Hand-over after our visit to a firm that hires out desktop gantry mills to schools and small workshops. It needs a vertical (Z) slide: the motor-driven axis on the gantry that carries the cutting tool up and down. Hirers plunge too hard and drive axes into their ends.

- 500 slides a year, at a factory cost of about 150 euros.
- Travel 107 mm between end stops, as their machine settings assume. Rapid speed 60 mm/s, not cutting.
- Thrust 155 N at cutting feeds, 250 N in short peaks. Tool with bracket: 1 kg.
- Side force 50 N at the cutter, fully lowered, 30 mm below the slide's lower end and 25 mm in front of its tool face.
- Steps of 0.01 mm or finer. Play when new: 0.05 mm at most.
- A motor stalled against either end must do no damage. With the power off, the tool must not sink.
- At most 310 mm long, 95 wide and 55 deep, and 1.7 kg without the tool.
- The gantry carriage has a flat face with four M5 on 46 x 24 mm and two 4 mm dowels 46 apart. Nothing else on the slide may touch it.
- Their tool bracket hangs on flat M6 slot nuts, 14 x 5 mm, in two rows 61.6 mm apart.
- The controller half-steps a 1.8 degree motor at 30 V and 1.2 A a phase, and has 5 V inputs. Everything goes through one nine-pin D-sub; no mains on the slide.
- Fully raised, the slide signals home and shuts off tool and extractor, whatever the program says.
- Indoors, 10 to 35 C, among chips and dust. They close the back with their own slotted 1.5 mm sheet.
- Their fitter replaces worn parts with hand tools.

The maker is a small machine builder with lathes, mills, saws, presses, printers and an assembly bench. Outside suppliers cast, mould, extrude, cut and fold sheet, weld, grind, harden and coat.

## Design

**What the cutter and the hirer put on it**

The thrust is 155 N running and 250 N at its peak. The side force is harder on the guide. Fully lowered, the cutter is 198 mm below the middle of the guide, so 50 N makes 9.9 N m. A jam is harder still on the drive: a stalled motor pushes with whatever the screw's friction lets through.

**The body moves, the carriage stands**

If the body were fixed to the gantry and a tool plate ran on it, the body would have to reach down to the lowest tool position and stay there over the work. So the body, an 82 x 44 x 200 mm column, rises and falls with motor and tool. A short roller plate is bolted to the gantry. Only its pad, 2 mm above the column's rims, touches the carriage.

The motor sits in line above the column. Beside it, a 42 mm motor would make the slide about 124 mm wide, against 95 allowed. A 57 mm motor breaks the 55 mm depth.

**A guide from two 4 mm rods**

Two bought rail guides would be stiff, but with their carriages they would take too much of 150 euros. Rollers running straight on aluminium are cheap, but chips would soon mark the tracks. I put two hardened rods, 70 mm apart, into the column's walls, with four grooved track rollers between them.

The rollers stand 54 mm apart along the travel. The side force then loads the worst one with 9,900 / 54 + 50 / 2, or about 208 N. Thrust at the cutter, 48 mm in front of the screw, adds 155 x 48 / 54 / 2 = 69 N along each roller's axis, or 111 N at the 250 N peak. The side force acts 51.5 mm in front of the rods, and its twist adds 50 x 51.5 / 70 / 2 = 18 N more. If the 50 N act fore and aft instead, they load the worst rollers only along their axes, with 9,900 / 54 / 2 + 50 / 4 = 104 N. Two rollers stand on fixed studs; two sit in eccentric bushes that take out the play.

**A plain screw that holds the tool**

A belt on a 12-tooth, 2 mm pulley moves 24 mm a turn, or 0.06 mm a half step: too coarse. A ball screw runs easily, but it also runs back easily under the weight, and it costs more. I take a Tr 12 x 3 steel screw in an acetal nut, driven directly. It gives 3 / 400 = 0.0075 mm a half step, and 60 mm/s at 1,200 rpm.

At an assumed 30 % efficiency, 0.25 N m gives 2 pi x 0.25 x 0.3 / 0.003 = 157 N, and the motor's 0.4 N m gives 251 N. Freshly greased, at 52 %, a stall reaches about 440 N. That is the jam load for everything that follows; it leaves out the rotor's momentum.

The moving parts and tool weigh about 22 N. With fresh grease (friction 0.08) they turn the screw back with only about 1 N mm, which I leave to the motor's detent.

**Keeping thrust out of the motor**

Two 625 bearings in a turned housing hold the screw's lower end. A 5 mm ground extension, bonded into the screw, passes through them. An Oldham coupling at the top slides sideways and has a gap at each face of its disc, so neither thrust nor side load reaches the motor.

The housing is screwed to a 5 mm steel bottom plate. Its narrowest section, 9 mm wide below the axis, sees 220 N x 21.5 mm / 37.5 mm3 = 126 MPa in a jam, without counting the housing's help. S235 yields at 235 MPa, so it bears that, the rotor's momentum aside. I estimate that the plate gives 0.025 mm at 155 N.

The nut rides on two ground pins under the roller plate. They leave no play along the screw. The housing floats 0.3 mm each way on its screws until the nut has been run down toward it, so the nut centres the bearing.

**Ends that hirers will hit**

At the lower end of the column, which the carriage reaches when the slide is raised, two posts of the roller plate press two switch levers. They land on steel legs 1.5 mm past the trip. Braking from 60 mm/s at 5 m/s2 takes 0.36 mm. The legs bear on the inner plate, which butts against the bottom plate, so the carrier's small screws don't take the blow. If one post lands alone, 440 N on 2 x 2.5 mm of leg is 88 MPa, and 110 MPa on the 2 x 2 mm that meet the inner plate; S355 yields at 355 MPa.

At the other end the roller plate meets two motor screws' heads. There the controller relies on its step count.

The switches' closed contacts lie in series: the first one gives home, and either one drops the relays of tool and extractor.

**Making 500 a year**

Cut from solid, the column would turn 84 % of its block into chips. Extrusion gives the T-slots, rod seats, screw channels and cover grooves in one section, for one die. In aluminium it weighs about 0.32 kg; in steel it would be 0.6 kg heavier, and the slide would miss its mass limit. Extruded rod seats vary, so they are 4.2 mm wide, and the lip under each rod is caulked shut while a fixture holds the rods parallel.

Plates, switch carrier and hood are laser-cut sheet, which needs no press tools. The roller plate is milled from 6061, since its pad, bores and posts must agree. Round parts are turned. Motor, bearings, rollers, coupling, switches and connectors are bought.

**Wires that don't flex**

All wiring stays on the column. The switch leads run under the inner plate and through a grommet to a keyed plug beside the motor. Inside the hood, these and the motor's leads join at the D-sub.

**Putting it together, and apart**

1. Slide in the rods and caulk them.
2. Fit the inner plate with its switches.
3. Slide in screw, nut and roller plate together. Turn the bushes, and tighten their studs with a key through holes in the column.
4. Fit housing, bearings and nuts, then the bottom plate. Run the nut down and tighten the housing.
5. Add coupling, motor, hood and plugs.

**Check against the brief**

- Travel: met, 107 mm.
- Thrust 155 N and peak 250 N: missed by the bearings' usual limit. The torque gives 157 and 251 N only at the assumed 30 % efficiency, which has to be measured. And a 625's static rating is of the order of 0.4 kN, and pure thrust on so small a bearing should stay below a quarter of that, about 100 N. Shielded angular contact bearings, rated for the jam's 440 N plus the rotor's momentum and their preload, must replace the 625s, with which the model that follows can't be released. Their size has to be worked out and their life tested; housing and screw end may have to grow, and the inner plate would then have to make room.
- 60 mm/s with a 1 kg tool: to be tested. I estimate 60 N left at 1,200 rpm, against 30 N needed.
- Side force: to be tested, after a check against the roller's ratings: 208 N across the worst one with up to 129 N along its axis or, with the force fore and aft, up to 215 N along its axis.
- Step: met, 0.0075 mm. Play: not shown. The thread's nominal 0.022 mm leaves 0.028 mm for the tolerances of screw and nut, which have to be set; the bottom plate's give comes on top under load.
- Stall at the ends: to be tested. The lower stop's legs bear 440 N on paper; the motor plate behind the upper stop has to be worked out, and the rotor's momentum added for both. The nut's pins see 220 N x 9 mm / 6.24 mm3 = 317 MPa, which leaves little in hand, so they must be thicker or of stronger steel, and 440 N may dent the 625s' tracks.
- No sinking: to be tested with fresh grease.
- Size: met, 275 x 83 x 46 mm over screw heads, cable tie and connector, of 310 x 95 x 55 mm. Mass: met by estimate, 1.45 of 1.7 kg.
- Carriage, bracket, cover and controller interfaces, and no mains: met, with M5 on 46 x 24 mm, dowels 46 mm apart, T-slots 14.8 x 5.9 mm at 61.6 mm, 1.7 mm cover grooves, and only 30 V and 5 V through one D-sub.
- Home and shut-off: met by the series contacts, which open at least 0.5 mm before the stop.
- 10 to 35 C: to be tested. Over 10.6 mm of thread, 15 K shifts acetal against steel by 0.016 mm of the 0.022 mm play, which leaves only some 6 K for the nut's own heat. If that works out higher, the nut needs a shorter thread or more play.
- Dust: to be tested. Only the bearings and rollers are shielded; the screw has no wiper, and must get one if chips reach the nut.
- Hand tools: missed for the rods. They are caulked in, so a worn one means a new column. Will the firm accept, as the spare part, a column with new rods already caulked in, which its fitter can swap with hand tools? The maker supplies spare bearings as a set with a housing and a spacer already faced to suit both, since the preload also hangs on the width of the housing's shoulder. The other worn parts unscrew, but a new nut, screw, roller or switch means stripping the slide. That is the price of hiding them inside.
- Cost: not costed; it has to be priced against the 150 euros. The plain screw, acetal nut, caulked rods and laser-cut plates serve it.

design.py (build123d, millimetres) builds the pieces and their assembly, and ends with product, the parts list, where each made piece names the folder of its shop programs. Its other words: bodies: what moves as one, the first standing still; joins: how the copies of a body hold; joints: a tree, each at 0 in the pose drawn; stops: copies that meet at the end of a range; couples: gears, screws, belts and cables; followers: pushed along until they touch; cables: drawn only; order: each copy with the way it comes from, and how far; show: about six seconds of the product at work; set: formed after fitting; part_of: the larger machine; in_place: wound, tied or threaded where it sits; yearly: how many are made in a year; spec: the ratings, loads, sizes and flows of such a product; lead: screwed in along its way; drives: what moves each axis; tools: tool points with their payload. Part 1 of 2:

FILE: design.py
"""X runs across, y along the column from its lower end to the motor, z up from the T-slot face.

In the mill it stands upright: the roller plate is bolted to the gantry carriage, and the column moves with motor and tool."""
import math

from build123d import *


# Metric threads: size, pitch and clearance hole
M2, M3, M5, M6 = 2, 3, 5, 6
PITCH = {M2: 0.4, M3: 0.5, M5: 0.8, M6: 1}
CLEAR = {M2: 2.4, M3: 3.4, M6: 6.6}

# Column: one extruded section, alike on both sides
WIDTH, DEPTH, LENGTH = 82, 44, 200  # the lower end is milled square, since it sets the fixed bearing's axis
FLOOR, TROUGH_X, LEDGE_Z, PLATE_GROOVE_X = 1.2, 21.4, 11.5, 31.1
SLOT_X, SLOT_MOUTH, SLOT_W, SLOT_LIP = 30.8, 6.7, 14.8, 3.6  # T-slots for the tool bracket's flat slot nuts, M6, 14 x 5
SLOT_ROOF = 9.5  # leaves four turns of thread for the plate screws
PORT_X, PORT_Z, PORT_CORE, PORT_R, PORT_LIP_Z = 34, 17.5, 5, 4.4, 19.2  # screw channels
PORT_THREAD, PORT_DEPTH, PORT_SINK = M6, 20, 7.4  # 1.5 N m at most, or the open lip spreads
SEAT_X, SHELF_Z, WALL_X = 34.3, 30.7, 39.2
FLOOR_LINE_X, FLOOR_LINE_W, FLOOR_LINE_DEPTH = -13, 0.5, 0.2  # a fine groove along the trough
RIM_X, COVER_GROOVE_Z, COVER_GROOVE = 38.8, 41.2, 1.7
RIM_WALL = 1.1  # thinnest wall that the die fills
ROD_D, ROD_X, ROD_Z, ROD_PROUD, ROD_CHAMFER = 4, 35, 26.5, 2.5, 0.3
ROD_L = LENGTH + 2 * ROD_PROUD
# The rods slide freely into seats 4.2 +- 0.15 wide. A fixture holds them parallel and proud while a wheel caulks the lip below each one shut.
SEAT_PLAY, CAULK_Z, CAULK_W, CAULK_DEPTH, CAULK_GUIDE = 0.2, 22.8, 1.4, 0.9, 0.3  # guide: the groove's depth as extruded
KEY_HOLE = 4.5  # under each spare hole, for a 3 mm key from the T-slot face to the adjustable rollers' studs

# Inner plate: it carries the switches and the lower stop, and butts against the bottom plate
SHEET, BEND_R = 2, 1.6
PLATE_W, PLATE_L, PLATE_TOP = 61, 180, LEDGE_Z + SHEET
NOTCH_W, NOTCH_DEPTH, NOTCH_R = 34, 9.5, 4
PLATE_SCREW_X, PLATE_SCREW_Y, PLATE_SCREW_PITCH, PLATE_SCREW_ROWS = 25, 50, 30, 5  # M3 x 4 at 0.3 N m, flush with the T-slots' roofs
PLATE_SCREWS = [(side * PLATE_SCREW_X, PLATE_SCREW_Y + row * PLATE_SCREW_PITCH) for side in (-1, 1) for row in range(PLATE_SCREW_ROWS)]
SPARE_D, SPARE_HOLES = 5.5, [(26.5, 69), (26.5, 150)]  # set in to leave a web at the edge

# Fixed bearing
AXIS_Z = 23
FLANGE_D, FLANGE_T, FLANGE_HOLE_X, FLANGE_SINK = 31, 4.5, 12.5, 4.4
HOUSING_D, HOUSING_L, HOUSING_FLAT, HOUSING_CHAMFER = 18, 21.5, 8.5, 0.2
BEARING_BORE, BEARING_D, BEARING_W, BEARING_RING = 5, 16, 5, 8.5  # 625-2Z in H7 seats
BEARING_Y = (3.5, HOUSING_L - BEARING_W)
SHOULDER_D = 13  # between the outer rings
# The spacer between the inner rings is faced to suit its pair of bearings, to 20 N of preload. Both nuts are then driven home at 1 N m
SPACER_L = BEARING_Y[1] - BEARING_Y[0] - BEARING_W
THIN_NUT_AF, THIN_NUT_T = 8, 2.5

BOTTOM_T, YOKE_R, YOKE_BLEND, ARM_BOTTOM, ARM_TOP = 5, 17, 1.5, 15, 28
FOOT_X, FOOT_TOP, FOOT_R = 27, 32, 4
HOUSING_FLOAT = 0.3  # each way on its screws, which are tightened with the nut run down, so that the nut centres the bearing

# Lead screw Tr 12 x 3, right-handed: 0.0075 mm a half step, 60 mm/s at 1,200 rpm; friction and the motor's detent hold it unpowered
SCREW_D, LEAD, SCREW_CORE, SCREW_ROOT, FLANK = 12, 3, 8.5, 0.96, 15
SCREW_Y, THREAD_L, SCREW_CONE = 37, 136, 1.8  # the thread starts on a cone at each end; the upper one leads the nut on
JOURNAL_D, JOURNAL_L, JOURNAL_FLAT, JOURNAL_FLAT_L, JOURNAL_PLAY = 8, 8, 3.4, 6.5, 0.02
EXTENSION_Y, EXTENSION_THREAD = -3.5, 8
EXTENSION_IN, SOCKET_DRILLED, GLUE_PLAY = 20, 23, 0.02  # 5 H7 and retaining compound: 1,500 N at 5 MPa
EXTENSION_L = SCREW_Y + EXTENSION_IN - EXTENSION_Y
SLEEVE_D, SLEEVE_BORE, SLEEVE_CHAMFER, SLEEVE_L = 7.5, 5.1, 0.2, SCREW_Y - HOUSING_L  # carries thrust into the upper bearing

# Oldham coupling: its disc slides 1 mm sideways and has a gap at each face, so neither thrust nor side load reaches the motor
COUPLING_D, COUPLING_L, COUPLING_Y, COUPLING_CHAMFER = 16, 25, SCREW_Y + THREAD_L, 0.5
HUB_L, DISC_GAP, DISC_BORE, TONGUE_W, TONGUE_H, SET_SCREW_L = 8, 0.5, 7, 4, 3, 4
DISC_L = COUPLING_L - 2 * (HUB_L + DISC_GAP)
SET_SCREWS = (HUB_L / 2, COUPLING_L - HUB_L / 2)

# Roller plate, parked at the motor end
CARRIAGE_Y, STROKE, OVERRUN = 159, 106, 1  # travel to the lower stop, and back to the upper one
ROLLER_D, ROLLER_W, ROLLER_HUB, ROLLER_HUB_W, ROLLER_REACH = 16, 7, 9, 8, 9  # LFR50/5-4; reach: from its axis to the rod's
ROLLER_X, ROLLER_Y = ROD_X - ROLLER_REACH, 27
ROLLERS = [(side * ROLLER_X, end * ROLLER_Y) for side in (-1, 1) for end in (-1, 1)]  # two fixed, then two adjustable
WASHER_D, WASHER_T = 15, 1.2
CARRIAGE_W, CARRIAGE_L, CARRIAGE_T, CARRIAGE_R, CARRIAGE_EDGE = 68, 74, 9, 2, 0.3
CARRIAGE_Z = ROD_Z + ROLLER_HUB_W / 2 + WASHER_T
RELIEF_W, RELIEF_R, BRIDGE = 22, 4.5, 18  # one notch clears the housing, the other gives a key its way to the coupling
# Only the pad rises through the rear cover's plane. It stands 2 above the rims, and takes the gantry carriage's four M5 and two dowels.
PAD_W, PAD_L, PAD_Z, MOUNT_X, MOUNT_Y, DOWEL_D = 58, 36, DEPTH + 2, 23, 12, 4
PAD_H = PAD_Z - CARRIAGE_Z
MOUNT_HOLES = [(side * MOUNT_X, end * MOUNT_Y) for side in (-1, 1) for end in (-1, 1)]
DOWEL_HOLES = [(side * MOUNT_X, 0) for side in (-1, 1)]
# A bush is shorter than its seat, so its stud (3 N m) clamps roller, washer, plate and bush together. Its head lies below the cover.
BUSH_D, BUSH_PLAY, BUSH_L, BUSH_SEAT, BUSH_AF, BUSH_HEAD, THROW = 9, 0.03, 6, 6.3, 11, 2.5, 0.5
BUSHES = [(x, y + THROW) for x, y in ROLLERS[2:]]
STRIKER_X, STRIKER_W, STRIKER_L, STRIKER_Z = 16.5, 6, 10, 15  # two posts, each with one flat face for a switch's lever and its stop
STRIKER_H = CARRIAGE_Z - STRIKER_Z

# Drive nut: two fitted pins carry the thrust without play. They go in greased, with a feeler between nut and roller plate; a firm push shifts the nut along them
NUT_D, NUT_L, NUT_CONE, NUT_NOSE, NUT_EDGE, NUT_FLOAT = 26, 24, 3.2, 15, 0.7, 0.3
NUT_BORE, NUT_MAJOR, NUT_ROOT, NUT_MOUTH = 9, 12.5, 0.99, 13  # cut to the screw, with 0.02 of backlash
NUT_POCKET, NUT_POCKET_CONE = 5.5, 1.2
NUT_FLAT = CARRIAGE_Z - AXIS_Z - NUT_FLOAT
NUT_PHASE = (SCREW_Y - CARRIAGE_Y + LEAD / 2) % LEAD  # the nut's groove lies over the screw's crest
PIN_X, PIN_D, PIN_PLAY, PIN_HEAD, PIN_HEAD_H, PIN_SLOT = 9.5, 4, 0.01, 5.5, 2, 0.8
PIN_RECESS, PIN_GRIP = 6, 8  # recesses from both flats leave so much of the nut round a pin
NUT_PIN_HOLE = PIN_D - 0.03  # reamed H7, snug on the h6 pin
PIN_IN, PIN_SEAT, PIN_LEAD, PIN_RELIEF_D, PIN_RELIEF_W = 11, 4.8, 0.6, 2.3, 0.9  # 4 H7 in the roller plate, then M3
PIN_L = PIN_HEAD_H + NUT_FLOAT + PIN_GRIP / 2 + CARRIAGE_Z - AXIS_Z + PIN_IN
PIN_SHOULDER = PIN_L - PIN_IN + PIN_SEAT
NUT_PINS = [(side * PIN_X, 0) for side in (-1, 1)]

# Subminiature switches, DIN 41635 form B; lengths count from the line of their two M2 holes
SWITCH_X, SWITCH_Z, SWITCH_Y = 14, 12.5, {-1: 31.4, 1: 26.9}
SWITCH_W, SWITCH_H, SWITCH_FRONT, SWITCH_BACK, SWITCH_LID, SWITCH_HOLES, SWITCH_HOLE = 6.4, 19.8, 2.9, 6.6, 2.8, 9.5, 2.35
SWITCH_SCREWS = [(side, y, SWITCH_Z + up * SWITCH_HOLES / 2) for side, y in SWITCH_Y.items() for up in (-1, 1)]
CATCH_W, CATCH_L, CATCH_H, CATCH_Y = 4, 2, 0.3, 3  # the home switch's lid hooks over its case
NUT_PLATE_W = 6  # one plate takes both screws of a switch, so that they need no spanner
TAG_W, TAG_L, TAG_T, TAG_PITCH, TAG_X = 3, 4, 0.5, 8, 14.6
LEVER_W, LEVER_L, LEVER_T, LEVER_Y, LEVER_Z, LEVER_OPEN = 4, 17.5, 0.4, SWITCH_BACK + 0.3, SWITCH_Z - 8, {-1: 10, 1: 16}

# Switch carrier. Its legs are the lower stop and bear on the front edges of the inner plate's windows.
# A lever trips at 8.8 +- 0.8 and is fully closed at 7.1; the strikers land at LEG_BACK, 1.5 past the trip (0.5 at the limits of switch and holes).
# Homing creeps at 10 mm/s and stops in 0.1. A trip at 60 mm/s is braked at 5 m/s2 (0.08 N m on 77 g cm2) and stops in 0.4.
LEG_X, LEG_FRONT, LEG_BACK, LEG_BOTTOM, LEG_TOP, LEG_R, LEG_SINK = SWITCH_X + SWITCH_W / 2, 4, 7.3, 1.8, 21.5, 4, 4.5
LEG_BEND_Z = LEDGE_Z - SHEET - BEND_R
STRIKERS = [(side * STRIKER_X, y + LEG_BACK + STRIKER_L / 2 + STROKE - CARRIAGE_Y) for side, y in SWITCH_Y.items()]
BASE_FROM, BASE_TO, BASE_EDGE = 44, 72, 4  # under the inner plate
CARRIER_SCREWS = [(side * BASE_EDGE, y) for side in (-1, 1) for y in (BASE_FROM + BASE_EDGE, BASE_TO - BASE_EDGE)]
TAIL, TIE_W, TIE_T, TIE_ROOM = 10, 2.5, 1, 2.2  # a cable tie holds the four leads to the right web's tail
TIE_X, TIE_Y, TIE_Z = LEG_X - TIE_ROOM / 2, BASE_TO + TAIL / 2, LEG_BEND_Z - TIE_ROOM / 2
WINDOW_IN, WINDOW_BACK, WINDOW_PLAY, TAG_SLOT_W, TAG_SLOT_L = 8.1, {-1: 10.8, 1: 12.4}, 0.7, 4.4, 8.6

# Motor head
END_T, END_R = 3, 2
MOTOR_Y = LENGTH + END_T
MOTOR_W, MOTOR_L, MOTOR_CORNER, MOTOR_HOLES, MOTOR_TAPPED = 42.3, 40, 4, 31, 4.5  # NEMA 17
PILOT_D, PILOT_H, PILOT_PLAY, SHAFT_D, SHAFT_L, SHAFT_FLAT = 22, 2, 0.2, 5, 20, 2
MOTOR_SCREWS = [(side * MOTOR_HOLES / 2, AXIS_Z + up * MOTOR_HOLES / 2) for side in (-1, 1) for up in (-1, 1)]
ROD_HOLE, ROD_SLOT_W, ROD_SLOT_L = ROD_D + 0.03, ROD_D + 0.2, ROD_D + 1.2  # the left rod locates each end plate; a slot on the right takes the section's tolerance
GROMMET_X, GROMMET_Z, GROMMET_L, GROMMET_W, GROMMET_WALL = 25, 17, 8.5, 4.6, 1  # the switch plug passes the slot; the grommet is slit and follows it
STANDOFF_L, STANDOFF_STUD, STANDOFF_EDGE = 55, 4, 4.5
STANDOFFS = [(-SLOT_X, STANDOFF_EDGE), (-SLOT_X, DEPTH - STANDOFF_EDGE), (SLOT_X, DEPTH - STANDOFF_EDGE)]
HOOD_T, HOOD_R, HOOD_SIDE, HOOD_Y = 1.5, 1.5, STANDOFF_L - 0.5, MOTOR_Y + STANDOFF_L
DSUB_W, DSUB_H, DSUB_TAPER, DSUB_R = 11.4, 20.5, 10, 2.5  # D-shaped panel cut-out for a DE-9
DSUB_REAR_W, DSUB_REAR_H = 10.7, 19.3  # rear shell of a DE-9 to MIL-DTL-24308, which passes the cut-out
DSUB_POSTS, DSUB_PITCH, DSUB_ROWS, DSUB_BEHIND, DSUB_FLANGE = 25, 2.77, 2.84, 8.5, 1  # DE-9
# Both plugs lie on the right, where fingers reach them from the hood's open front
SOCKET_Y, SOCKET_Z, SOCKET_W, SOCKET_T, SOCKET_L, SOCKET_DEPTH = 222, 12, 8.4, 4.8, 10, 3
SWITCH_PLUG_W, SWITCH_PLUG_T, SWITCH_PLUG_L, SWITCH_PLUG_KEY, POLE_PITCH = 6.8, 3.2, 6, 0.4, 1.25
SOCKET_X, SOCKET_TIE_Y = WIDTH / 2 - HOOD_T - SOCKET_T / 2, SOCKET_Y + 6.5
SWITCH_PLUG_Y = SOCKET_Y + SOCKET_DEPTH - SWITCH_PLUG_L
PLUG_Y, PLUG_IN, PLUG_L, PLUG_PITCH = MOTOR_Y + 34, MOTOR_W / 2 + 1, 7, 2  # JST PH
HOOD_FLAT_X = WIDTH / 2 - HOOD_T - HOOD_R
HOOD_POSTS = [(0, DEPTH / 2 + up * DSUB_POSTS / 2) for up in (-1, 1)]
DSUB_PINS = [((k - 2) * DSUB_PITCH, DSUB_ROWS / 2) for k in range(5)] + [((k - 1.5) * DSUB_PITCH, -DSUB_ROWS / 2) for k in range(4)]
POLES = [(k - 1.5) * POLE_PITCH for k in range(4)]
MOTOR_POLES = (1, 3, 4, 6)  # of the motor's six-way socket: phase A, then phase B
SWITCH_PINS = (1, 2, 2, 5)  # the connector's pin for each pole of the switch socket

# Leads
WIRE_D, WIRE_BEND = 1, 4.5
CUP_Y = HOOD_Y + HOOD_T - DSUB_BEHIND
CROSS_Y = CUP_Y - WIRE_BEND

X, Y, Z = Vector(1, 0, 0), Vector(0, 1, 0), Vector(0, 0, 1)
STANDING = (Align.CENTER, Align.CENTER, Align.MIN)
HANGING = (Align.CENTER, Align.CENTER, Align.MAX)


def at(x, y, z, axis=Z, across=None):
    """Places a piece with its own z along axis, and its own x along across."""
    return Plane((x, y, z), x_dir=across or (Z if abs(axis.Z) < 0.5 else X), z_dir=axis).location


def on_axis(y):
    """Places a round piece on the screw's axis, its own x upward."""
    return at(0, y, AXIS_Z, Y)


def box_between(low, high):
    """A sketch of the rectangle between two corners."""
    with BuildSketch() as sketch:
        with Locations(((low[0] + high[0]) / 2, (low[1] + high[1]) / 2)):
            Rectangle(abs(high[0] - low[0]), abs(high[1] - low[1]))
    return sketch.sketch


def half_section(*points):
    """A sketch of (radius, z) points, to revolve about z."""
    with BuildSketch(Plane.XZ) as sketch:
        Polygon(*points, align=None)
    return sketch.sketch


def thread_groove(root_r, open_r, root_w):
    """One turn of a trapezoidal groove, from its root to where it opens."""
    open_w = root_w + 2 * abs(open_r - root_r) * math.tan(math.radians(FLANK))
    section = half_section((root_r, -root_w / 2), (open_r, -open_w / 2), (open_r, open_w / 2), (root_r, root_w / 2))
    with BuildPart() as groove:
        with BuildLine() as turn:
            Helix(LEAD, LEAD, root_r)
        sweep(section, turn.line, is_frenet=True)
    return groove.part


def bend_section(centre, quadrant, radius, thickness):
    """A sketch of a right-angled bend, lying in that quadrant of its centre."""
    reach = radius + thickness
    corner = box_between(centre, (centre[0] + quadrant[0] * 2 * reach, centre[1] + quadrant[1] * 2 * reach))
    with BuildSketch() as sketch:
        with Locations(centre):
            Circle(reach)
            Circle(radius, mode=Mode.SUBTRACT)
        add(corner, mode=Mode.INTERSECT)
    return sketch.sketch


def dsub_outline(length, width):
    """A sketch of a D-sub's keystone, so long over its rounded corners, with its long side toward +y."""
    corner = DSUB_R / math.tan(math.radians(90 - DSUB_TAPER) / 2) - DSUB_R
    with BuildSketch() as sketch:
        Trapezoid(length + 2 * corner, width, 90 - DSUB_TAPER, rotation=180)
        fillet(sketch.vertices(), DSUB_R)
    return sketch.sketch


# ---------------------------------------------------------------- made pieces

def column_section(caulked=True):
    """The section with its lips shut on the rods, or open as it is extruded."""
    half, play, groove = WIDTH / 2, 0 if caulked else SEAT_PLAY, CAULK_DEPTH if caulked else CAULK_GUIDE
    with BuildSketch() as section:
        with Locations((PORT_X, PORT_Z)):
            Circle(PORT_R)
        add(box_between((0, PORT_LIP_Z), (half, DEPTH)), mode=Mode.SUBTRACT)
        fillet(section.vertices().sort_by(Axis.X)[0], 1)
        Polygon((0, 0), (half, 0), (half, DEPTH), (RIM_X, DEPTH), (RIM_X, COVER_GROOVE_Z - 0.6), (WALL_X, COVER_GROOVE_Z - 1),
                (WALL_X, SHELF_Z), (SEAT_X + 1, SHELF_Z), (SEAT_X, SHELF_Z - 1),
                (SEAT_X, CAULK_Z + CAULK_W / 2), (SEAT_X + groove, CAULK_Z), (SEAT_X, CAULK_Z - CAULK_W / 2),
                (SEAT_X, PORT_Z), (PLATE_GROOVE_X, PORT_Z), (PLATE_GROOVE_X, LEDGE_Z),
                (TROUGH_X, LEDGE_Z), (TROUGH_X, FLOOR), (0, FLOOR), align=None)
        with Locations((PORT_X, PORT_Z)):
            Circle(PORT_CORE / 2, mode=Mode.SUBTRACT)
        with Locations((ROD_X, ROD_Z)):
            Circle((ROD_D + play) / 2, mode=Mode.SUBTRACT)
        add(box_between((SLOT_X - SLOT_W / 2, SLOT_LIP), (SLOT_X + SLOT_W / 2, SLOT_ROOF)), mode=Mode.SUBTRACT)
        add(box_between((SLOT_X - SLOT_MOUTH / 2, 0), (SLOT_X + SLOT_MOUTH / 2, SLOT_LIP)), mode=Mode.SUBTRACT)
        add(box_between((0, COVER_GROOVE_Z), (half - RIM_WALL, COVER_GROOVE_Z + COVER_GROOVE)), mode=Mode.SUBTRACT)
        fillet(section.vertices().filter_by(lambda v: v.X > 1 and (v.Y < LEDGE_Z + 0.1 or v.Y > DEPTH - 0.1)), 0.4)
        mirror(about=Plane.YZ)
        with Locations((FLOOR_LINE_X, FLOOR)):
            Polygon((-FLOOR_LINE_W / 2, 0), (0, -FLOOR_LINE_DEPTH), (FLOOR_LINE_W / 2, 0), align=None, mode=Mode.SUBTRACT)
    return section.sketch


def make_column(caulked=True):
    with BuildPart() as column:
        extrude(Plane.XZ * column_section(caulked), amount=LENGTH, dir=Y)
        with Locations(*[at(side * PORT_X, y, PORT_Z, out) for side in (-1, 1) for y, out in ((0, -Y), (LENGTH, Y))]):
            CounterSinkHole(PORT_THREAD / 2, PORT_SINK / 2, PORT_DEPTH, 90)
        with Locations(*[(x, y, LEDGE_Z) for x, y in PLATE_SCREWS]):
            Hole(M3 / 2, LEDGE_Z - SLOT_ROOF + 0.5)
        with Locations(*[(ROLLER_X, y, 0) for _, y in SPARE_HOLES]):
            Cylinder(KEY_HOLE / 2, LEDGE_Z, align=STANDING, mode=Mode.SUBTRACT)
    return column.part


def make_guide_rod():
    with BuildPart() as rod:
        Cylinder(ROD_D / 2, ROD_L, align=STANDING)
        chamfer(rod.edges().filter_by(GeomType.CIRCLE), ROD_CHAMFER)
    return rod.part


def plate_outline():
    """The inner plate's flat face, with its notch, windows and plain holes."""
    with BuildSketch() as outline:
        RectangleRounded(PLATE_W, PLATE_L, 0.5, align=(Align.CENTER, Align.MIN))
        RectangleRounded(NOTCH_W, 2 * NOTCH_DEPTH, NOTCH_R, mode=Mode.SUBTRACT)
        for side, y in SWITCH_Y.items():
            add(box_between((side * WINDOW_IN, y - LEG_FRONT), (side * (LEG_X + SHEET + WINDOW_PLAY), y + WINDOW_BACK[side])), mode=Mode.SUBTRACT)
            add(box_between((side * (TAG_X - TAG_SLOT_W / 2), y - TAG_SLOT_L), (side * (TAG_X + TAG_SLOT_W / 2), y)), mode=Mode.SUBTRACT)
        with Locations(*PLATE_SCREWS):
            Circle(CLEAR[M3] / 2, mode=Mode.SUBTRACT)
        with Locations(*SPARE_HOLES):
            Circle(SPARE_D / 2, mode=Mode.SUBTRACT)
    return outline.sketch


def make_inner_plate():
    with BuildPart() as plate:
        extrude(plate_outline(), amount=SHEET)
        with Locations(*[(x, y, SHEET) for x, y in CARRIER_SCREWS]):
            Hole(M2 / 2, SHEET)
    return plate.part


def web_outline(side):
    """One side of the switch carrier with its upright leg, in the column's y and z."""
    front, back, end = SWITCH_Y[side] - LEG_FRONT, SWITCH_Y[side] + LEG_BACK, BASE_TO + (TAIL if side > 0 else 0)
    with BuildSketch() as web:
        Polygon((front, LEG_BOTTOM), (end, LEG_BOTTOM), (end, LEG_BEND_Z), (back, LEG_BEND_Z), (back, LEG_TOP), (front, LEG_TOP), align=None)
        fillet(web.vertices().group_by(Axis.Y)[-1], LEG_R)
        fillet(web.vertices().group_by(Axis.Y)[1].sort_by(Axis.X)[0], 2)
        if side > 0:
            with Locations((TIE_Y, LEG_BEND_Z - TIE_ROOM - SHEET / 2)):
                Rectangle(TIE_W + 0.5, SHEET, mode=Mode.SUBTRACT)
    return web.sketch


def base_outline():
    """The switch carrier's base between its bends."""
    with BuildSketch() as base:
        add(box_between((BEND_R - LEG_X, BASE_FROM), (LEG_X - BEND_R, BASE_TO)))
        with Locations(*CARRIER_SCREWS):
            Circle(CLEAR[M2] / 2, mode=Mode.SUBTRACT)
    return base.sketch


def make_switch_carrier():
    with BuildPart() as carrier:
        extrude(Plane.XY.offset(LEDGE_Z) * base_outline(), amount=SHEET, dir=-Z)
        for side in (-1, 1):
            extrude(Plane.XZ.offset(-BASE_FROM) * bend_section((side * (LEG_X - BEND_R), LEG_BEND_Z), (side, 1), BEND_R, SHEET), amount=BASE_TO - BASE_FROM, dir=Y)
            extrude(Plane.YZ.offset(side * LEG_X) * web_outline(side), amount=SHEET, dir=side * X)
        with Locations(*[at(side * (LEG_X + SHEET), y, z, side * X) for side, y, z in SWITCH_SCREWS]):
            CounterSinkHole(M2 / 2 + 0.1, LEG_SINK / 2, SHEET, 90)
    return carrier.part


def nut_plate_outline():
    with BuildSketch() as outline:
        RectangleRounded(SWITCH_HOLES + NUT_PLATE_W, NUT_PLATE_W, 2)
    return outline.sketch


def make_nut_plate():
    with BuildPart() as plate:
        extrude(nut_plate_outline(), amount=SHEET)
        with GridLocations(SWITCH_HOLES, 0, 2, 1):
            Hole(M2 / 2)
    return plate.part


def make_bearing_housing():
    flange, body, seat, c = FLANGE_D / 2, HOUSING_D / 2, BEARING_D / 2, HOUSING_CHAMFER
    front, back = BEARING_Y[0] + BEARING_W, BEARING_Y[1]
    with BuildPart() as housing:
        revolve(half_section((seat + c, 0), (flange - c, 0), (flange, c), (flange, FLANGE_T - c), (flange - c, FLANGE_T), (body, FLANGE_T),
                             (body, HOUSING_L - c), (body - c, HOUSING_L), (seat + c, HOUSING_L), (seat, HOUSING_L - c), (seat, back),
                             (SHOULDER_D / 2, back), (SHOULDER_D / 2, front), (seat, front), (seat, c)), Axis.Z)
        split(bisect_by=Plane.YZ.offset(HOUSING_FLAT), keep=Keep.BOTTOM)
        with Locations(*[at(0, side * FLANGE_HOLE_X, 0, -Z) for side in (-1, 1)]):
            CounterSinkHole(M3 / 2, FLANGE_SINK / 2, FLANGE_T, 90)
    return housing.part


def bottom_plate_outline():
    """The bottom plate's outline and plain holes, in the column's x and z. It leaves the T-slots open for their nuts."""
    with BuildSketch() as outline:
        with Locations((0, AXIS_Z)):
            Circle(YOKE_R)
        add(box_between((-FOOT_X, ARM_BOTTOM), (FOOT_X, ARM_TOP)))
        add(box_between((-FOOT_X, ARM_TOP), (FOOT_X, DEPTH)), mode=Mode.SUBTRACT)
        for side in (-1, 1):
            add(box_between((side * FOOT_X, LEDGE_Z), (side * WIDTH / 2, FOOT_TOP)))
        with Locations((0, AXIS_Z + BEARING_D / 2)):
            SlotCenterToCenter(BEARING_D, BEARING_D, rotation=90, mode=Mode.SUBTRACT)  # a socket reaches the nuts
        corners = outline.vertices().filter_by(lambda v: abs(v.Y - AXIS_Z) > 1)
        fillet(corners.filter_by(lambda v: abs(v.X) < FOOT_X + 1), YOKE_BLEND)
        fillet(outline.vertices().filter_by(lambda v: abs(v.X) > WIDTH / 2 - 1), FOOT_R)
        with Locations((-PORT_X, PORT_Z), (PORT_X, PORT_Z)):
            Circle(CLEAR[M6] / 2, mode=Mode.SUBTRACT)
        with Locations((ROD_X, ROD_Z)):
            SlotOverall(ROD_SLOT_L, ROD_SLOT_W, mode=Mode.SUBTRACT)
    return outline.sketch


def make_bottom_plate():
    with BuildPart() as plate:
        extrude(bottom_plate_outline(), amount=BOTTOM_T)
        with Locations((-ROD_X, ROD_Z)):
            Hole(ROD_HOLE / 2)
        with Locations((-FLANGE_HOLE_X, AXIS_Z), (FLANGE_HOLE_X, AXIS_Z)):
            Hole(M3 / 2 + HOUSING_FLOAT)
    return plate.part


def make_lead_screw():
    r, journal, socket, end = SCREW_D / 2, (JOURNAL_D - JOURNAL_PLAY) / 2, BEARING_BORE / 2, THREAD_L + JOURNAL_L
    groove = thread_groove(SCREW_CORE / 2, r + 0.3, SCREW_ROOT)
    with BuildPart() as screw:
        revolve(half_section((socket + 0.3, 0), (r - SCREW_CONE, 0), (r, SCREW_CONE), (r, THREAD_L - SCREW_CONE), (r - SCREW_CONE, THREAD_L), (journal, THREAD_L),
                             (journal, end - 0.5), (journal - 0.5, end), (0, end), (0, SOCKET_DRILLED + 1.5), (socket, SOCKET_DRILLED), (socket, 0.3)), Axis.Z)
        with Locations(*[(0, 0, turn * LEAD) for turn in range(-1, THREAD_L // LEAD + 1)]):
            add(groove, mode=Mode.SUBTRACT)
        with Locations((JOURNAL_FLAT, 0, end)):
            Box(journal, JOURNAL_D, JOURNAL_FLAT_L, align=(Align.MIN, Align.CENTER, Align.MAX), mode=Mode.SUBTRACT)
    return screw.part


def make_extension():
    r, glued, step = BEARING_BORE / 2, (BEARING_BORE - GLUE_PLAY) / 2, EXTENSION_L - EXTENSION_IN - 1
    with BuildPart() as extension:
        revolve(half_section((0, 0), (r - 0.5, 0), (r, 0.5), (r, step), (glued, step), (glued, EXTENSION_L - 0.4), (glued - 0.4, EXTENSION_L), (0, EXTENSION_L)), Axis.Z)
    return extension.part


def make_sleeve(length):
    with BuildPart() as sleeve:
        Cylinder(SLEEVE_D / 2, length, align=STANDING)
        Hole(SLEEVE_BORE / 2)
        chamfer(sleeve.edges().filter_by(GeomType.CIRCLE), SLEEVE_CHAMFER)
    return sleeve.part


def make_spacer_sleeve():
    return make_sleeve(SLEEVE_L)


def make_bearing_spacer():
    return make_sleeve(SPACER_L)


def make_drive_nut():
    r, end, bore, mouth = NUT_D / 2, NUT_L / 2, NUT_BORE / 2, NUT_MOUTH / 2
    groove = thread_groove(NUT_MAJOR / 2, bore - 0.2, NUT_ROOT)
    turns = NUT_L // LEAD // 2 - 1
    one_end = [(bore, end - NUT_POCKET - NUT_POCKET_CONE), (mouth, end - NUT_POCKET), (mouth, end), (NUT_NOSE / 2, end),
               (r - NUT_EDGE, end - NUT_CONE), (r, end - NUT_CONE - NUT_EDGE)]
    with BuildPart() as nut:
        revolve(half_section(*[(x, -z) for x, z in one_end], *reversed(one_end)), Axis.Z)
        with Locations(*[(0, 0, NUT_PHASE + turn * LEAD) for turn in range(-turns - 1, turns)]):
            add(groove, mode=Mode.SUBTRACT)
        Box(2 * NUT_FLAT, 2 * NUT_D, 2 * NUT_L, mode=Mode.INTERSECT)
        for up in (-1, 1):
            with BuildSketch(Plane.YZ.offset(up * PIN_GRIP / 2)):
                with GridLocations(2 * PIN_X + PIN_RECESS, 0, 2, 1):
                    SlotCenterToCenter(PIN_RECESS, PIN_RECESS)
            extrude(amount=up * r, mode=Mode.SUBTRACT)
        with Locations(*[at(0, side * PIN_X, 0, X) for side in (-1, 1)]):
            Hole(NUT_PIN_HOLE / 2)
    return nut.part


def make_nut_pin():
    head, shank, neck, tip, relief = PIN_HEAD / 2, (PIN_D - PIN_PLAY) / 2, PIN_RELIEF_D / 2, M3 / 2, PIN_SHOULDER + PIN_RELIEF_W
    with BuildPart() as pin:
        revolve(half_section((0, 0), (head, 0), (head, PIN_HEAD_H), (shank, PIN_HEAD_H), (shank, PIN_SHOULDER - PIN_LEAD), (shank - 0.2, PIN_SHOULDER),
                             (neck, PIN_SHOULDER), (neck, relief), (tip, relief), (tip, PIN_L - 0.35), (tip - 0.35, PIN_L), (0, PIN_L)), Axis.Z)
        Box(2 * PIN_HEAD, PIN_SLOT, PIN_HEAD_H / 2, align=STANDING, mode=Mode.SUBTRACT)
    return pin.part


def carriage_outline(width=CARRIAGE_W, length=CARRIAGE_L):
    """The roller plate with its two notches, or at the pad's sizes its pad."""
    with BuildSketch() as outline:
        Rectangle(width, length)
        with Locations(*[(0, end * (BRIDGE + length) / 2) for end in (-1, 1)]):
            Rectangle(RELIEF_W, length, mode=Mode.SUBTRACT)
        fillet(outline.vertices().filter_by(lambda v: abs(v.Y) < length / 2 - 1), RELIEF_R)
        fillet(outline.vertices().filter_by(lambda v: abs(v.Y) > length / 2 - 1), CARRIAGE_R)
    return outline.sketch


def make_roller_plate():
    with BuildPart() as plate:
        extrude(carriage_outline(), amount=CARRIAGE_T)
        chamfer(plate.edges().group_by(Axis.Z)[0], CARRIAGE_EDGE)
        extrude(Plane.XY.offset(CARRIAGE_T) * carriage_outline(PAD_W, PAD_L), amount=PAD_H - CARRIAGE_T, dir=Z)
        chamfer(plate.edges().group_by(Axis.Z)[-1], CARRIAGE_EDGE)
        for end in (-1, 1):
            extrude(Plane.XY.offset(BUSH_SEAT) * box_between((0, end * PAD_L / 2), (CARRIAGE_W, end * CARRIAGE_L)), amount=PAD_H, dir=Z, mode=Mode.SUBTRACT)
        with Locations(*STRIKERS):
            Box(STRIKER_W, STRIKER_L, STRIKER_H, align=HANGING)
        for holes, d, top in ((MOUNT_HOLES, M5, PAD_H), (DOWEL_HOLES, DOWEL_D, PAD_H), (ROLLERS[:2], M5, CARRIAGE_T), (BUSHES, BUSH_D, BUSH_SEAT)):
            with Locations(*[(x, y, top) for x, y in holes]):
                CounterSinkHole(d / 2, d / 2 + CARRIAGE_EDGE, top, 90)
        with Locations(*[at(x, y, 0, -Z) for x, y in NUT_PINS]):
            CounterSinkHole(PIN_D / 2, PIN_D / 2 + CARRIAGE_EDGE, PIN_SEAT - PIN_LEAD, 90)
            Hole(PIN_D / 2 - 0.1, PIN_SEAT)
            Hole(M3 / 2, PAD_H)
    return plate.part


def make_eccentric_bush():
    with BuildPart() as bush:
        Cylinder((BUSH_D - BUSH_PLAY) / 2, BUSH_L, align=HANGING)
        chamfer(bush.edges().sort_by(Axis.Z)[0], 0.3)
        with BuildSketch():
            RegularPolygon(BUSH_AF / 2, 6, major_radius=False)
        extrude(amount=BUSH_HEAD)
        with Locations((0, -THROW, BUSH_HEAD)):
            Hole(M5 / 2)
    return bush.part


def motor_plate_outline():
    """The motor plate's outline and plain holes, in the column's x and z."""
    with BuildSketch() as outline:
        RectangleRounded(WIDTH, DEPTH, END_R, align=(Align.CENTER, Align.MIN))
        with Locations((0, AXIS_Z)):
            Circle((PILOT_D + PILOT_PLAY) / 2, mode=Mode.SUBTRACT)
        with Locations(*MOTOR_SCREWS):
            Circle(CLEAR[M3] / 2, mode=Mode.SUBTRACT)
        with Locations((-PORT_X, PORT_Z), (PORT_X, PORT_Z)):
            Circle(CLEAR[M6] / 2, mode=Mode.SUBTRACT)
        with Locations((GROMMET_X, GROMMET_Z)):
            SlotOverall(GROMMET_L, GROMMET_W, rotation=90, mode=Mode.SUBTRACT)
        with Locations((ROD_X, ROD_Z)):
            SlotOverall(ROD_SLOT_L, ROD_SLOT_W, mode=Mode.SUBTRACT)
    return outline.sketch


def make_motor_plate():
    with BuildPart() as plate:
        extrude(motor_plate_outline(), amount=END_T)
        with Locations((-ROD_X, ROD_Z)):
            Hole(ROD_HOLE / 2)
        with Locations(*STANDOFFS):
            Hole(M3 / 2)
    return plate.part


def hood_end():
    """The hood's end wall between its bends, in the column's x and z."""
    with BuildSketch() as wall:
        Rectangle(2 * HOOD_FLAT_X, DEPTH, align=(Align.CENTER, Align.MIN))
        with Locations((0, DEPTH / 2)):
            add(dsub_outline(DSUB_H, DSUB_W), rotation=-90, mode=Mode.SUBTRACT)
        with Locations(*STANDOFFS, *HOOD_POSTS):
            Circle(CLEAR[M3] / 2, mode=Mode.SUBTRACT)
    return wall.sketch


def hood_side(with_slots):
    """A side wall of the hood; length counts from the end wall's inner face."""
    with BuildSketch() as wall:
        add(box_between((HOOD_R, 0), (HOOD_SIDE, DEPTH)))
        fillet(wall.vertices().group_by(Axis.X)[-1], END_R)
        if with_slots:  # for the socket's tie
            with Locations((HOOD_Y - SOCKET_TIE_Y, SOCKET_Z)):
                with GridLocations(0, SOCKET_W + HOOD_T, 1, 2):
                    Rectangle(TIE_W + 0.5, HOOD_T, mode=Mode.SUBTRACT)
    return wall.sketch


def make_motor_hood():
    with BuildPart() as hood:
        extrude(hood_end(), amount=HOOD_T, dir=-Z)
        for side in (-1, 1):
            extrude(Plane.XZ * bend_section((side * HOOD_FLAT_X, HOOD_R), (side, -1), HOOD_R, HOOD_T), amount=DEPTH, dir=Y)
            extrude(Plane((side * WIDTH / 2, 0, 0), x_dir=Z, z_dir=-X) * hood_side(side > 0), amount=HOOD_T, dir=-side * X)
    return hood.part


# ---------------------------------------------------------------- bought pieces

def make_shank(d, length):
    with BuildPart() as shank:
        Cylinder(d / 2, length, align=HANGING)
        chamfer(shank.edges().sort_by(Axis.Z)[0], 0.12 * d)
    return shank.part


def make_domed_screw(d, length, head_d, head_h, rim_h, top_d, key=None):
    """A pan head with a cross recess, or with key a button head with a hexagon socket."""
    with BuildPart() as screw:
        with BuildSketch(Plane.XZ):
            with BuildLine():
                Polyline((top_d / 2, head_h), (0, head_h), (0, 0), (head_d / 2, 0), (head_d / 2, rim_h))
                RadiusArc((head_d / 2, rim_h), (top_d / 2, head_h), -0.5 * head_d)
            make_face()
        revolve(axis=Axis.Z)
        add(make_shank(d, length))
        with BuildSketch(Plane.XY.offset(head_h)):
            if key:
                RegularPolygon(key / 2, 6, major_radius=False)
            else:
                Rectangle(0.55 * head_d, 0.13 * head_d)
                Rectangle(0.13 * head_d, 0.55 * head_d)
        extrude(amount=-0.6 * head_h, mode=Mode.SUBTRACT)
    return screw.part


def make_cap_screw(d, length, head_d, key):
    with BuildPart() as screw:
        Cylinder(head_d / 2, d, align=STANDING)
        chamfer(screw.edges().sort_by(Axis.Z)[-1], 0.1 * d)
        add(make_shank(d, length))
        with BuildSketch(Plane.XY.offset(d)):
            RegularPolygon(key / 2, 6, major_radius=False)
        extrude(amount=-0.55 * d, mode=Mode.SUBTRACT)
    return screw.part


def make_set_screw(length):
    with BuildPart() as screw:
        add(make_shank(M3, length))
        with BuildSketch():
            RegularPolygon(1.5 / 2, 6, major_radius=False)
        extrude(amount=-1.6, mode=Mode.SUBTRACT)
    return screw.part


def make_countersunk_screw(d, length, key):
    head = 1.12 * d
    with BuildPart() as screw:
        Cone(d / 2, head, head - d / 2, align=HANGING)
        add(make_shank(d, length))
        with BuildSketch():
            RegularPolygon(key / 2, 6, major_radius=False)
        extrude(amount=-0.4 * d, mode=Mode.SUBTRACT)
    return screw.part


def make_nut(d, across_flats, height):
    flat, corner, edge = across_flats / 2, 0.6 * across_flats, across_flats / 16
    with BuildPart() as nut:
        with BuildSketch():
            RegularPolygon(flat, 6, major_radius=False)
        extrude(amount=height)
        revolve(half_section((d / 2, 0), (flat - 0.1, 0), (corner, edge), (corner, height - edge), (flat - 0.1, height), (d / 2, height)), Axis.Z, mode=Mode.INTERSECT)
    return nut.part


def make_ring(bore, outside, width, edge=0):
    with BuildPart() as ring:
        Cylinder(outside / 2, width, align=STANDING)
        if edge:
            chamfer(ring.edges().filter_by(GeomType.CIRCLE), edge)
        if bore:
            Hole(bore / 2)
    return ring.part


def make_bearing_outer():
    with BuildPart() as ring:
        add(make_ring(BEARING_RING + 0.4, BEARING_D, BEARING_W, 0.3))
        with Locations((0, 0, 0), (0, 0, BEARING_W)):
            Cylinder(SHOULDER_D / 2, 0.6, mode=Mode.SUBTRACT)  # the shields lie below the ring's faces
    return ring.part


def make_coupling_hub(bore, tongue_turn):
    """Its set screw points along x; its tongue is turned from there."""
    with BuildPart() as hub:
        Cylinder(COUPLING_D / 2, HUB_L + TONGUE_H, align=STANDING)
        chamfer(hub.edges().sort_by(Axis.Z)[0], COUPLING_CHAMFER)
        with BuildSketch(Plane.XY.offset(HUB_L)):
            Circle(COUPLING_D)
            Rectangle(1.5 * COUPLING_D, TONGUE_W, rotation=tongue_turn, mode=Mode.SUBTRACT)
        extrude(amount=TONGUE_H, mode=Mode.SUBTRACT)
        Hole(bore / 2)
        with Locations(at(COUPLING_D / 2, 0, HUB_L / 2, X)):
            Hole(M3 / 2, COUPLING_D / 2)
    return hub.part


def make_coupling_disc():
    with BuildPart() as disc:
        Cylinder(COUPLING_D / 2, DISC_L, align=STANDING)
        Box(TONGUE_W, 2 * COUPLING_D, TONGUE_H, align=STANDING, mode=Mode.SUBTRACT)
        with Locations((0, 0, DISC_L)):
            Box(2 * COUPLING_D, TONGUE_W, TONGUE_H, align=HANGING, mode=Mode.SUBTRACT)
        Hole(DISC_BORE / 2)
    return disc.part


def make_roller():
    groove = ROD_D / 2 + 0.1
    with BuildPart() as roller:
        Cylinder(ROLLER_D / 2, ROLLER_W)
        chamfer(roller.edges().filter_by(GeomType.CIRCLE), 0.3)
        Torus(ROLLER_REACH - ROD_D / 2 + groove, groove, mode=Mode.SUBTRACT)
        Hole(ROLLER_HUB / 2 + 0.1)
    return roller.part


def make_switch_shell(x0, x1):
    """A slice of a switch's body: its case or its lid."""
    with BuildPart() as shell:
        with BuildSketch(Plane.YZ.offset(x0)) as side:
            add(box_between((-SWITCH_FRONT, -SWITCH_H / 2), (SWITCH_BACK, SWITCH_H / 2)))
            fillet(side.vertices(), 0.6)
            with GridLocations(0, SWITCH_HOLES, 1, 2):
                Circle(SWITCH_HOLE / 2, mode=Mode.SUBTRACT)
        extrude(amount=x1 - x0)
    return shell.part


def make_switch_lid(catches):
    with BuildPart() as lid:
        add(make_switch_shell(-SWITCH_W / 2, SWITCH_LID - SWITCH_W / 2))
        if catches:
            with Locations(*[((CATCH_W - SWITCH_W) / 2, CATCH_Y, end * (SWITCH_H + CATCH_H) / 2) for end in (-1, 1)]):
                Box(CATCH_W, CATCH_L, CATCH_H)
    return lid.part


def make_switch_tag():
    with BuildPart() as tag:
        with BuildSketch() as blade:
            Rectangle(TAG_W, TAG_L, align=(Align.CENTER, Align.MAX))
            fillet(blade.vertices().group_by(Axis.Y)[0], 0.8)
            with Locations((0, 1.5 - TAG_L)):
                Circle(0.6, mode=Mode.SUBTRACT)
        extrude(amount=TAG_T / 2, both=True)
    return tag.part


def make_switch_lever():
    with BuildPart() as lever:
        Box(LEVER_W, LEVER_T, LEVER_L, align=STANDING)
    return lever.part


def make_motor_stator():
    with BuildPart() as stator:
        for z, length, corner in ((0, 9, MOTOR_CORNER), (9, MOTOR_L - 19, MOTOR_CORNER + 1.5), (MOTOR_L - 10, 10, MOTOR_CORNER)):  # front shield, laminations, rear shield
            with BuildSketch(Plane.XY.offset(z)) as frame:
                Rectangle(MOTOR_W, MOTOR_W)
                chamfer(frame.vertices(), corner)
            extrude(amount=length)
        Cylinder(PILOT_D / 2, PILOT_H, align=HANGING)
        with Locations((0, -MOTOR_W / 2, PLUG_Y - MOTOR_Y)):
            Box(16, 6, 6, align=(Align.CENTER, Align.MAX, Align.CENTER))
        with Locations((0, -PLUG_IN, PLUG_Y - MOTOR_Y)):
            Box(14, PLUG_L, 4, align=(Align.CENTER, Align.MAX, Align.CENTER), mode=Mode.SUBTRACT)
            Box(4, PLUG_L, 4, align=(Align.CENTER, Align.MAX, Align.MIN), mode=Mode.SUBTRACT)
        with Locations(at(0, 0, 0, -Z)):
            with GridLocations(MOTOR_HOLES, MOTOR_HOLES, 2, 2):
                Hole(M3 / 2, MOTOR_TAPPED)
        with Locations((0, 0, -PILOT_H)):
            Cylinder(SHAFT_D / 2 + 0.05, MOTOR_L, align=STANDING, mode=Mode.SUBTRACT)
        with Locations((0, 0, MOTOR_L / 2)):
            Cylinder(11.2, MOTOR_L - 16, mode=Mode.SUBTRACT)
        with Locations((0, 0, MOTOR_L)):
            Cylinder(4.5, 1, align=HANGING, mode=Mode.SUBTRACT)
    return stator.part


def make_motor_rotor():
    with BuildPart() as rotor:
        with Locations((0, 0, -SHAFT_L)):
            add(make_ring(0, SHAFT_D, SHAFT_L + MOTOR_L - 3, 0.4))
            with Locations((SHAFT_FLAT, 0, 0)):
                Box(SHAFT_D, SHAFT_D, 15, align=(Align.MIN, Align.CENTER, Align.MIN), mode=Mode.SUBTRACT)
        with Locations((0, 0, MOTOR_L / 2)):
            Cylinder(11, MOTOR_L - 16.4)
    return rotor.part


def make_motor_plug():
    with BuildPart() as plug:
        Box(14.04, 3.9, PLUG_L, align=STANDING)  # its end ribs grip in the socket
        Box(3.8, 2.8, PLUG_L, align=(Align.CENTER, Align.MIN, Align.MIN))  # key
    return plug.part


def make_standoff(af, length, stud):
    with BuildPart() as standoff:
        with BuildSketch():
            RegularPolygon(af / 2, 6, major_radius=False, rotation=30)
        extrude(amount=length)
        add(make_shank(M3, stud))
        with Locations((0, 0, length)):
            Hole(M3 / 2, min(8, length - 1))
    return standoff.part


def make_grommet():
    with BuildPart() as grommet:
        for grow, z, height, mode in ((1, -GROMMET_WALL, GROMMET_WALL, Mode.ADD), (0, 0, END_T, Mode.ADD), (1, END_T, GROMMET_WALL, Mode.ADD),
                                      (-1, -GROMMET_WALL, END_T + 2 * GROMMET_WALL, Mode.SUBTRACT)):  # lip, neck, lip, bore
            with BuildSketch(Plane.XY.offset(z)):
                SlotOverall(GROMMET_L + 2 * grow * GROMMET_WALL, GROMMET_W + 2 * grow * GROMMET_WALL)
            extrude(amount=height, mode=mode)
    return grommet.part


def make_cable_tie(wide, high, wall):
    """A tie round something so wide and high, and round the wall on its +x side."""
    with BuildPart() as tie:
        with BuildSketch(Plane.XZ):
            with Locations((wall / 2, 0)):
                RectangleRounded(wide + wall + 2 * TIE_T, high + 2 * TIE_T, TIE_T)
                Rectangle(wide + wall, high, mode=Mode.SUBTRACT)
        extrude(amount=TIE_W / 2, both=True)
        with Locations((-wide / 2, 0, 0)):
            Box(3.5, 4.5, 4.5, align=(Align.MAX, Align.CENTER, Align.CENTER))  # lock
    return tie.part


def switch_plug_outline(grip=0):
    with BuildSketch() as outline:
        Rectangle(SWITCH_PLUG_W + grip, SWITCH_PLUG_T)
        Rectangle(POLE_PITCH, SWITCH_PLUG_T / 2 + SWITCH_PLUG_KEY, align=(Align.CENTER, Align.MAX))  # key
    return outline.sketch


def make_switch_plug():
    with BuildPart() as plug:
        extrude(switch_plug_outline(grip=0.04), amount=SWITCH_PLUG_L)
    return plug.part


def make_switch_socket():
    with BuildPart() as socket:
        Box(SOCKET_W, SOCKET_T, SOCKET_L, align=STANDING)
        extrude(switch_plug_outline(), amount=SOCKET_DEPTH, mode=Mode.SUBTRACT)
    return socket.part


def make_connector():
    with BuildPart() as plug:
        with BuildSketch():
            RectangleRounded(30.8, 12.5, 1)
            with GridLocations(DSUB_POSTS, 0, 2, 1):
                Circle(3.1 / 2, mode=Mode.SUBTRACT)
        extrude(amount=DSUB_FLANGE)
        extrude(dsub_outline(DSUB_REAR_H, DSUB_REAR_W), amount=4.5, dir=-Z)
        with BuildSketch(Plane.XY.offset(DSUB_FLANGE)) as shell:
            Trapezoid(18.6, 9.2, 80, rotation=180)
            fillet(shell.vertices(), 2.5)
            offset(amount=-0.5, mode=Mode.SUBTRACT)
        extrude(amount=6)
        with Locations(*DSUB_PINS):
            Cylinder(0.5, 6, align=STANDING)
            Cylinder(0.8, DSUB_BEHIND, align=HANGING)
    return plug.part


# ---------------------------------------------------------------- wiring

def wire(finish, *way):
    """A lead on the column, through (point, direction) pairs."""
    return {"d": WIRE_D, "finish": finish, "through": [["column", list(point), list(Vector(heading).normalized())] for point, heading in way]}


def switch_wire(side, upper, pole, finish):
    """From a switch's tag, through the cable tie, under the inner plate in a slack loop, through the grommet to the switch plug."""
    x, tip, lane = side * TAG_X, SWITCH_Y[side] - SWITCH_FRONT - TAG_L, (pole - 1.5) * 1.5
    if upper:
        y = tip - WIRE_D / 2
        start = [((x, y, SWITCH_Z + TAG_PITCH), -Z), ((x, y, 10.5), -Z), ((x - side * 4.3, y, 6.2), -side * X), ((side * 6.1, y + 4.3, 5.8), Y), ((side * 6.1, BASE_FROM, 5.8), Y)]
    else:
        z = SWITCH_Z - TAG_PITCH
        start = [((x - side * TAG_W / 2, tip + 1.5, z), -side * X), ((side * 9, tip + 1.5, z), -side * X), ((side * 4.5, tip + 6, 4), Y), ((side * 4.5, BASE_FROM, 4), Y)]
    bx, bz = side * TIE_ROOM / 4, (1 if upper else -1) * TIE_ROOM / 4  # its place in the bundle
    tied = [((TIE_X + bx, TIE_Y + end * TAIL / 2, TIE_Z + bz), Y) for end in (-1, 1)]
    loop = [((lane + swing, y, 4), Y) for swing, y in ((-13, 108), (10, 130), (-10, 151), (13, 172))]
    gz = GROMMET_Z + POLES[pole]
    way_out = [((lane + 16, LENGTH - 14, 13.5), (0.4, 1, 0.7)), ((GROMMET_X, LENGTH - 2, gz), Y), ((GROMMET_X, MOTOR_Y + 2, gz), Y)]
    return wire(finish, *start, *tied, *loop, *way_out, ((SOCKET_X, SWITCH_PLUG_Y, SOCKET_Z + POLES[pole]), Y))

def socket_wire(pole, finish):
    """From the switch socket to the connector; two leads that share a cup lie side by side."""
    z, (pin, row) = SOCKET_Z + POLES[pole], DSUB_PINS[SWITCH_PINS[pole] - 1]
    if SWITCH_PINS.count(SWITCH_PINS[pole]) > 1:
        pin += math.copysign(WIRE_D / 2, POLES[pole])
    return wire(finish, ((SOCKET_X, SOCKET_Y + SOCKET_L, z), Y), ((SOCKET_X, CROSS_Y - WIRE_BEND, z), Y), ((SOCKET_X - WIRE_BEND, CROSS_Y, z), -X),
                ((row + WIRE_BEND, CROSS_Y, DEPTH / 2 + pin), -X), ((row, CUP_Y, DEPTH / 2 + pin), Y))


def motor_wire(k, finish):
    """From the motor's plug to the connector, inside the socket's leads."""
    x, y, z, (pin, row) = PLUG_IN + PLUG_L, CROSS_Y - 1.5 * WIRE_D, AXIS_Z + (MOTOR_POLES[k] - 3.5) * PLUG_PITCH, DSUB_PINS[5 + k]
    return wire(finish, ((x, PLUG_Y, z), X), ((x + (y - PLUG_Y) / 2, (PLUG_Y + y) / 2, z), Y), ((x, y, z), -X),
                ((row + CUP_Y - y, y, DEPTH / 2 + pin), -X), ((row, CUP_Y, DEPTH / 2 + pin), Y))


if __name__ == "__main__":
    guide_rod, bush, nut_pin, thin_nut = make_guide_rod(), make_eccentric_bush(), make_nut_pin(), make_nut(M5, THIN_NUT_AF, THIN_NUT_T)
    bearing_outer, bearing_inner = make_bearing_outer(), make_ring(BEARING_BORE, BEARING_RING, BEARING_W)
    roller, roller_hub = make_roller(), make_ring(5, ROLLER_HUB, ROLLER_HUB_W)
    washer, case = make_ring(5.3, WASHER_D, WASHER_T), make_switch_shell(SWITCH_LID - SWITCH_W / 2, SWITCH_W / 2)
    tag, lever = make_switch_tag(), make_switch_lever()
    standoff, jack_post = make_standoff(5.5, STANDOFF_L, STANDOFF_STUD), make_standoff(4.8, 5, 5)
    pan_m3x4, pan_m3x6 = make_domed_screw(M3, 4, 5.6, 2.4, 1, 3.2), make_domed_screw(M3, 6, 5.6, 2.4, 1, 3.2)
    pan_m2x4, sunk_m2x10 = make_domed_screw(M2, 4, 4, 1.6, 0.7, 2.4), make_countersunk_screw(M2, 10, 1.3)
    nut_plate, nut_m3 = make_nut_plate(), make_nut(M3, 5.5, 2.4)
    button_m5, button_m6 = make_domed_screw(M5, 16, 9.5, 2.75, 0.4, 3.8, 3), make_domed_screw(M6, 16, 10.5, 3.3, 0.5, 4.8, 4)
    button_m3, cap_m3x6, set_screw = make_domed_screw(M3, 10, 5.7, 1.65, 0.25, 2.5, 2), make_cap_screw(M3, 6, 5.5, 2.5), make_set_screw(SET_SCREW_L)
    switch = {side: at(side * SWITCH_X, y, SWITCH_Z, side * Z, side * X) for side, y in SWITCH_Y.items()}
    pivot = {side: Location((side * SWITCH_X, y + LEVER_Y, LEVER_Z), (-LEVER_OPEN[side], 0, 0)) for side, y in SWITCH_Y.items()}
    tags = {side: [at(side * TAG_X, y - SWITCH_FRONT, SWITCH_Z + k * TAG_PITCH) for k in (-1, 0, 1)] for side, y in SWITCH_Y.items()}
    hood_back = HOOD_Y + HOOD_T
    assembly = Compound(children=[
        Location((0, 0, 0)) * make_column(),  # Column-1
        *[at(side * ROD_X, -ROD_PROUD, ROD_Z, Y) * guide_rod for side in (-1, 1)],  # Guide rod
        Location((0, 0, LEDGE_Z)) * make_inner_plate(),  # Inner plate-1
        *[at(x, y, PLATE_TOP) * pan_m3x4 for x, y in PLATE_SCREWS],  # Plate screw
        on_axis(0) * make_bearing_housing(),  # Bearing housing-1
        at(0, 0, 0, -Y, X) * make_bottom_plate(),  # Bottom plate-1
        *[at(side * FLANGE_HOLE_X, -BOTTOM_T, AXIS_Z, -Y) * button_m3 for side in (-1, 1)],  # Housing screw
        *[on_axis(y) * bearing_outer for y in BEARING_Y],  # Bearing outer ring
        *[on_axis(y) * bearing_inner for y in BEARING_Y],  # Bearing inner ring
        on_axis(BEARING_Y[0] + BEARING_W) * make_bearing_spacer(),  # Bearing spacer-1
        on_axis(SCREW_Y) * make_lead_screw(),  # Lead screw-1
        on_axis(EXTENSION_Y) * make_extension(),  # Extension-1
        on_axis(HOUSING_L) * make_spacer_sleeve(),  # Spacer sleeve-1
        on_axis(BEARING_Y[0] - THIN_NUT_T) * thin_nut,  # Adjusting nut-1
        on_axis(BEARING_Y[0] - 2 * THIN_NUT_T) * thin_nut,  # Lock nut-1
        on_axis(COUPLING_Y) * make_coupling_hub(JOURNAL_D, 90),  # Coupling-1
        on_axis(COUPLING_Y + HUB_L + DISC_GAP) * make_coupling_disc(),  # Coupling disc-1
        at(0, COUPLING_Y + COUPLING_L, AXIS_Z, -Y) * make_coupling_hub(SHAFT_D + JOURNAL_PLAY, 0),  # Coupling motor hub-1
        *[at(0, COUPLING_Y + y, AXIS_Z + flat + SET_SCREW_L) * set_screw for y, flat in zip(SET_SCREWS, (JOURNAL_FLAT, SHAFT_FLAT))],  # Set screw
        Location((0, 0, 0)) * make_switch_carrier(),  # Switch carrier-1
        *[at(x, y, LEDGE_Z - SHEET, -Z) * pan_m2x4 for x, y in CARRIER_SCREWS],  # Carrier screw
        Location((TIE_X, TIE_Y, TIE_Z)) * make_cable_tie(TIE_ROOM, TIE_ROOM, SHEET),  # Cable tie-1
        switch[-1] * case,  # Home switch-1
        switch[-1] * make_switch_lid(catches=True),  # Home switch lid-1
        *[place * tag for place in tags[-1]],  # Home switch tag
        pivot[-1] * lever,  # Home switch lever-1
        switch[1] * case,  # Tool switch-1
        switch[1] * make_switch_lid(catches=False),  # Tool switch lid-1
        *[place * tag for place in tags[1]],  # Tool switch tag
        pivot[1] * lever,  # Tool switch lever-1
        *[at(side * (LEG_X + SHEET), y, z, side * X) * sunk_m2x10 for side, y, z in SWITCH_SCREWS],  # Switch screw
        *[at(side * (LEG_X - SWITCH_W), y, SWITCH_Z, -side * X) * nut_plate for side, y in SWITCH_Y.items()],  # Nut plate
        Location((0, CARRIAGE_Y, CARRIAGE_Z)) * make_roller_plate(),  # Roller plate-1
        on_axis(CARRIAGE_Y) * make_drive_nut(),  # Drive nut-1
        *[at(x, CARRIAGE_Y + y, CARRIAGE_Z + PIN_IN - PIN_L) * nut_pin for x, y in NUT_PINS],  # Nut pin
        *[at(x, CARRIAGE_Y + y, ROD_Z) * roller for x, y in ROLLERS],  # Roller
        *[at(x, CARRIAGE_Y + y, ROD_Z - ROLLER_HUB_W / 2) * roller_hub for x, y in ROLLERS],  # Roller hub
        *[at(x, CARRIAGE_Y + y, CARRIAGE_Z - WASHER_T) * washer for x, y in ROLLERS],  # Roller washer
        *[at(x, CARRIAGE_Y + y, ROD_Z - ROLLER_HUB_W / 2, -Z) * button_m5 for x, y in ROLLERS],  # Roller stud
        *[at(x, CARRIAGE_Y + y, CARRIAGE_Z + BUSH_SEAT) * bush for x, y in BUSHES],  # Eccentric bush
        at(0, MOTOR_Y, 0, -Y, X) * make_motor_plate(),  # Motor plate-1
        *[at(side * PORT_X, y, PORT_Z, out) * button_m6 for y, out in ((MOTOR_Y, Y), (-BOTTOM_T, -Y)) for side in (-1, 1)],  # Channel screw
        at(0, MOTOR_Y, AXIS_Z, Y, -Z) * make_motor_stator(),  # Motor stator-1
        on_axis(MOTOR_Y) * make_motor_rotor(),  # Motor rotor-1
        *[at(x, LENGTH, z, -Y) * cap_m3x6 for x, z in MOTOR_SCREWS],  # Motor screw
        at(PLUG_IN, PLUG_Y, AXIS_Z, X, -Z) * make_motor_plug(),  # Motor plug-1
        at(GROMMET_X, LENGTH, GROMMET_Z, Y) * make_grommet(),  # Grommet-1
        *[at(x, MOTOR_Y, z, Y) * standoff for x, z in STANDOFFS],  # Standoff
        at(0, HOOD_Y, 0, -Y, X) * make_motor_hood(),  # Motor hood-1
        *[at(x, hood_back, z, Y) * pan_m3x6 for x, z in STANDOFFS],  # Hood screw
        at(SOCKET_X, SOCKET_Y, SOCKET_Z, Y) * make_switch_socket(),  # Switch socket-1
        Location((SOCKET_X, SOCKET_TIE_Y, SOCKET_Z)) * make_cable_tie(SOCKET_T, SOCKET_W, HOOD_T),  # Socket tie-1
        at(SOCKET_X, SWITCH_PLUG_Y, SOCKET_Z, Y) * make_switch_plug(),  # Switch plug-1
        at(0, hood_back, DEPTH / 2, Y) * make_connector(),  # Connector-1
        *[at(x, hood_back + DSUB_FLANGE, z, Y) * jack_post for x, z in HOOD_POSTS],  # Jack post
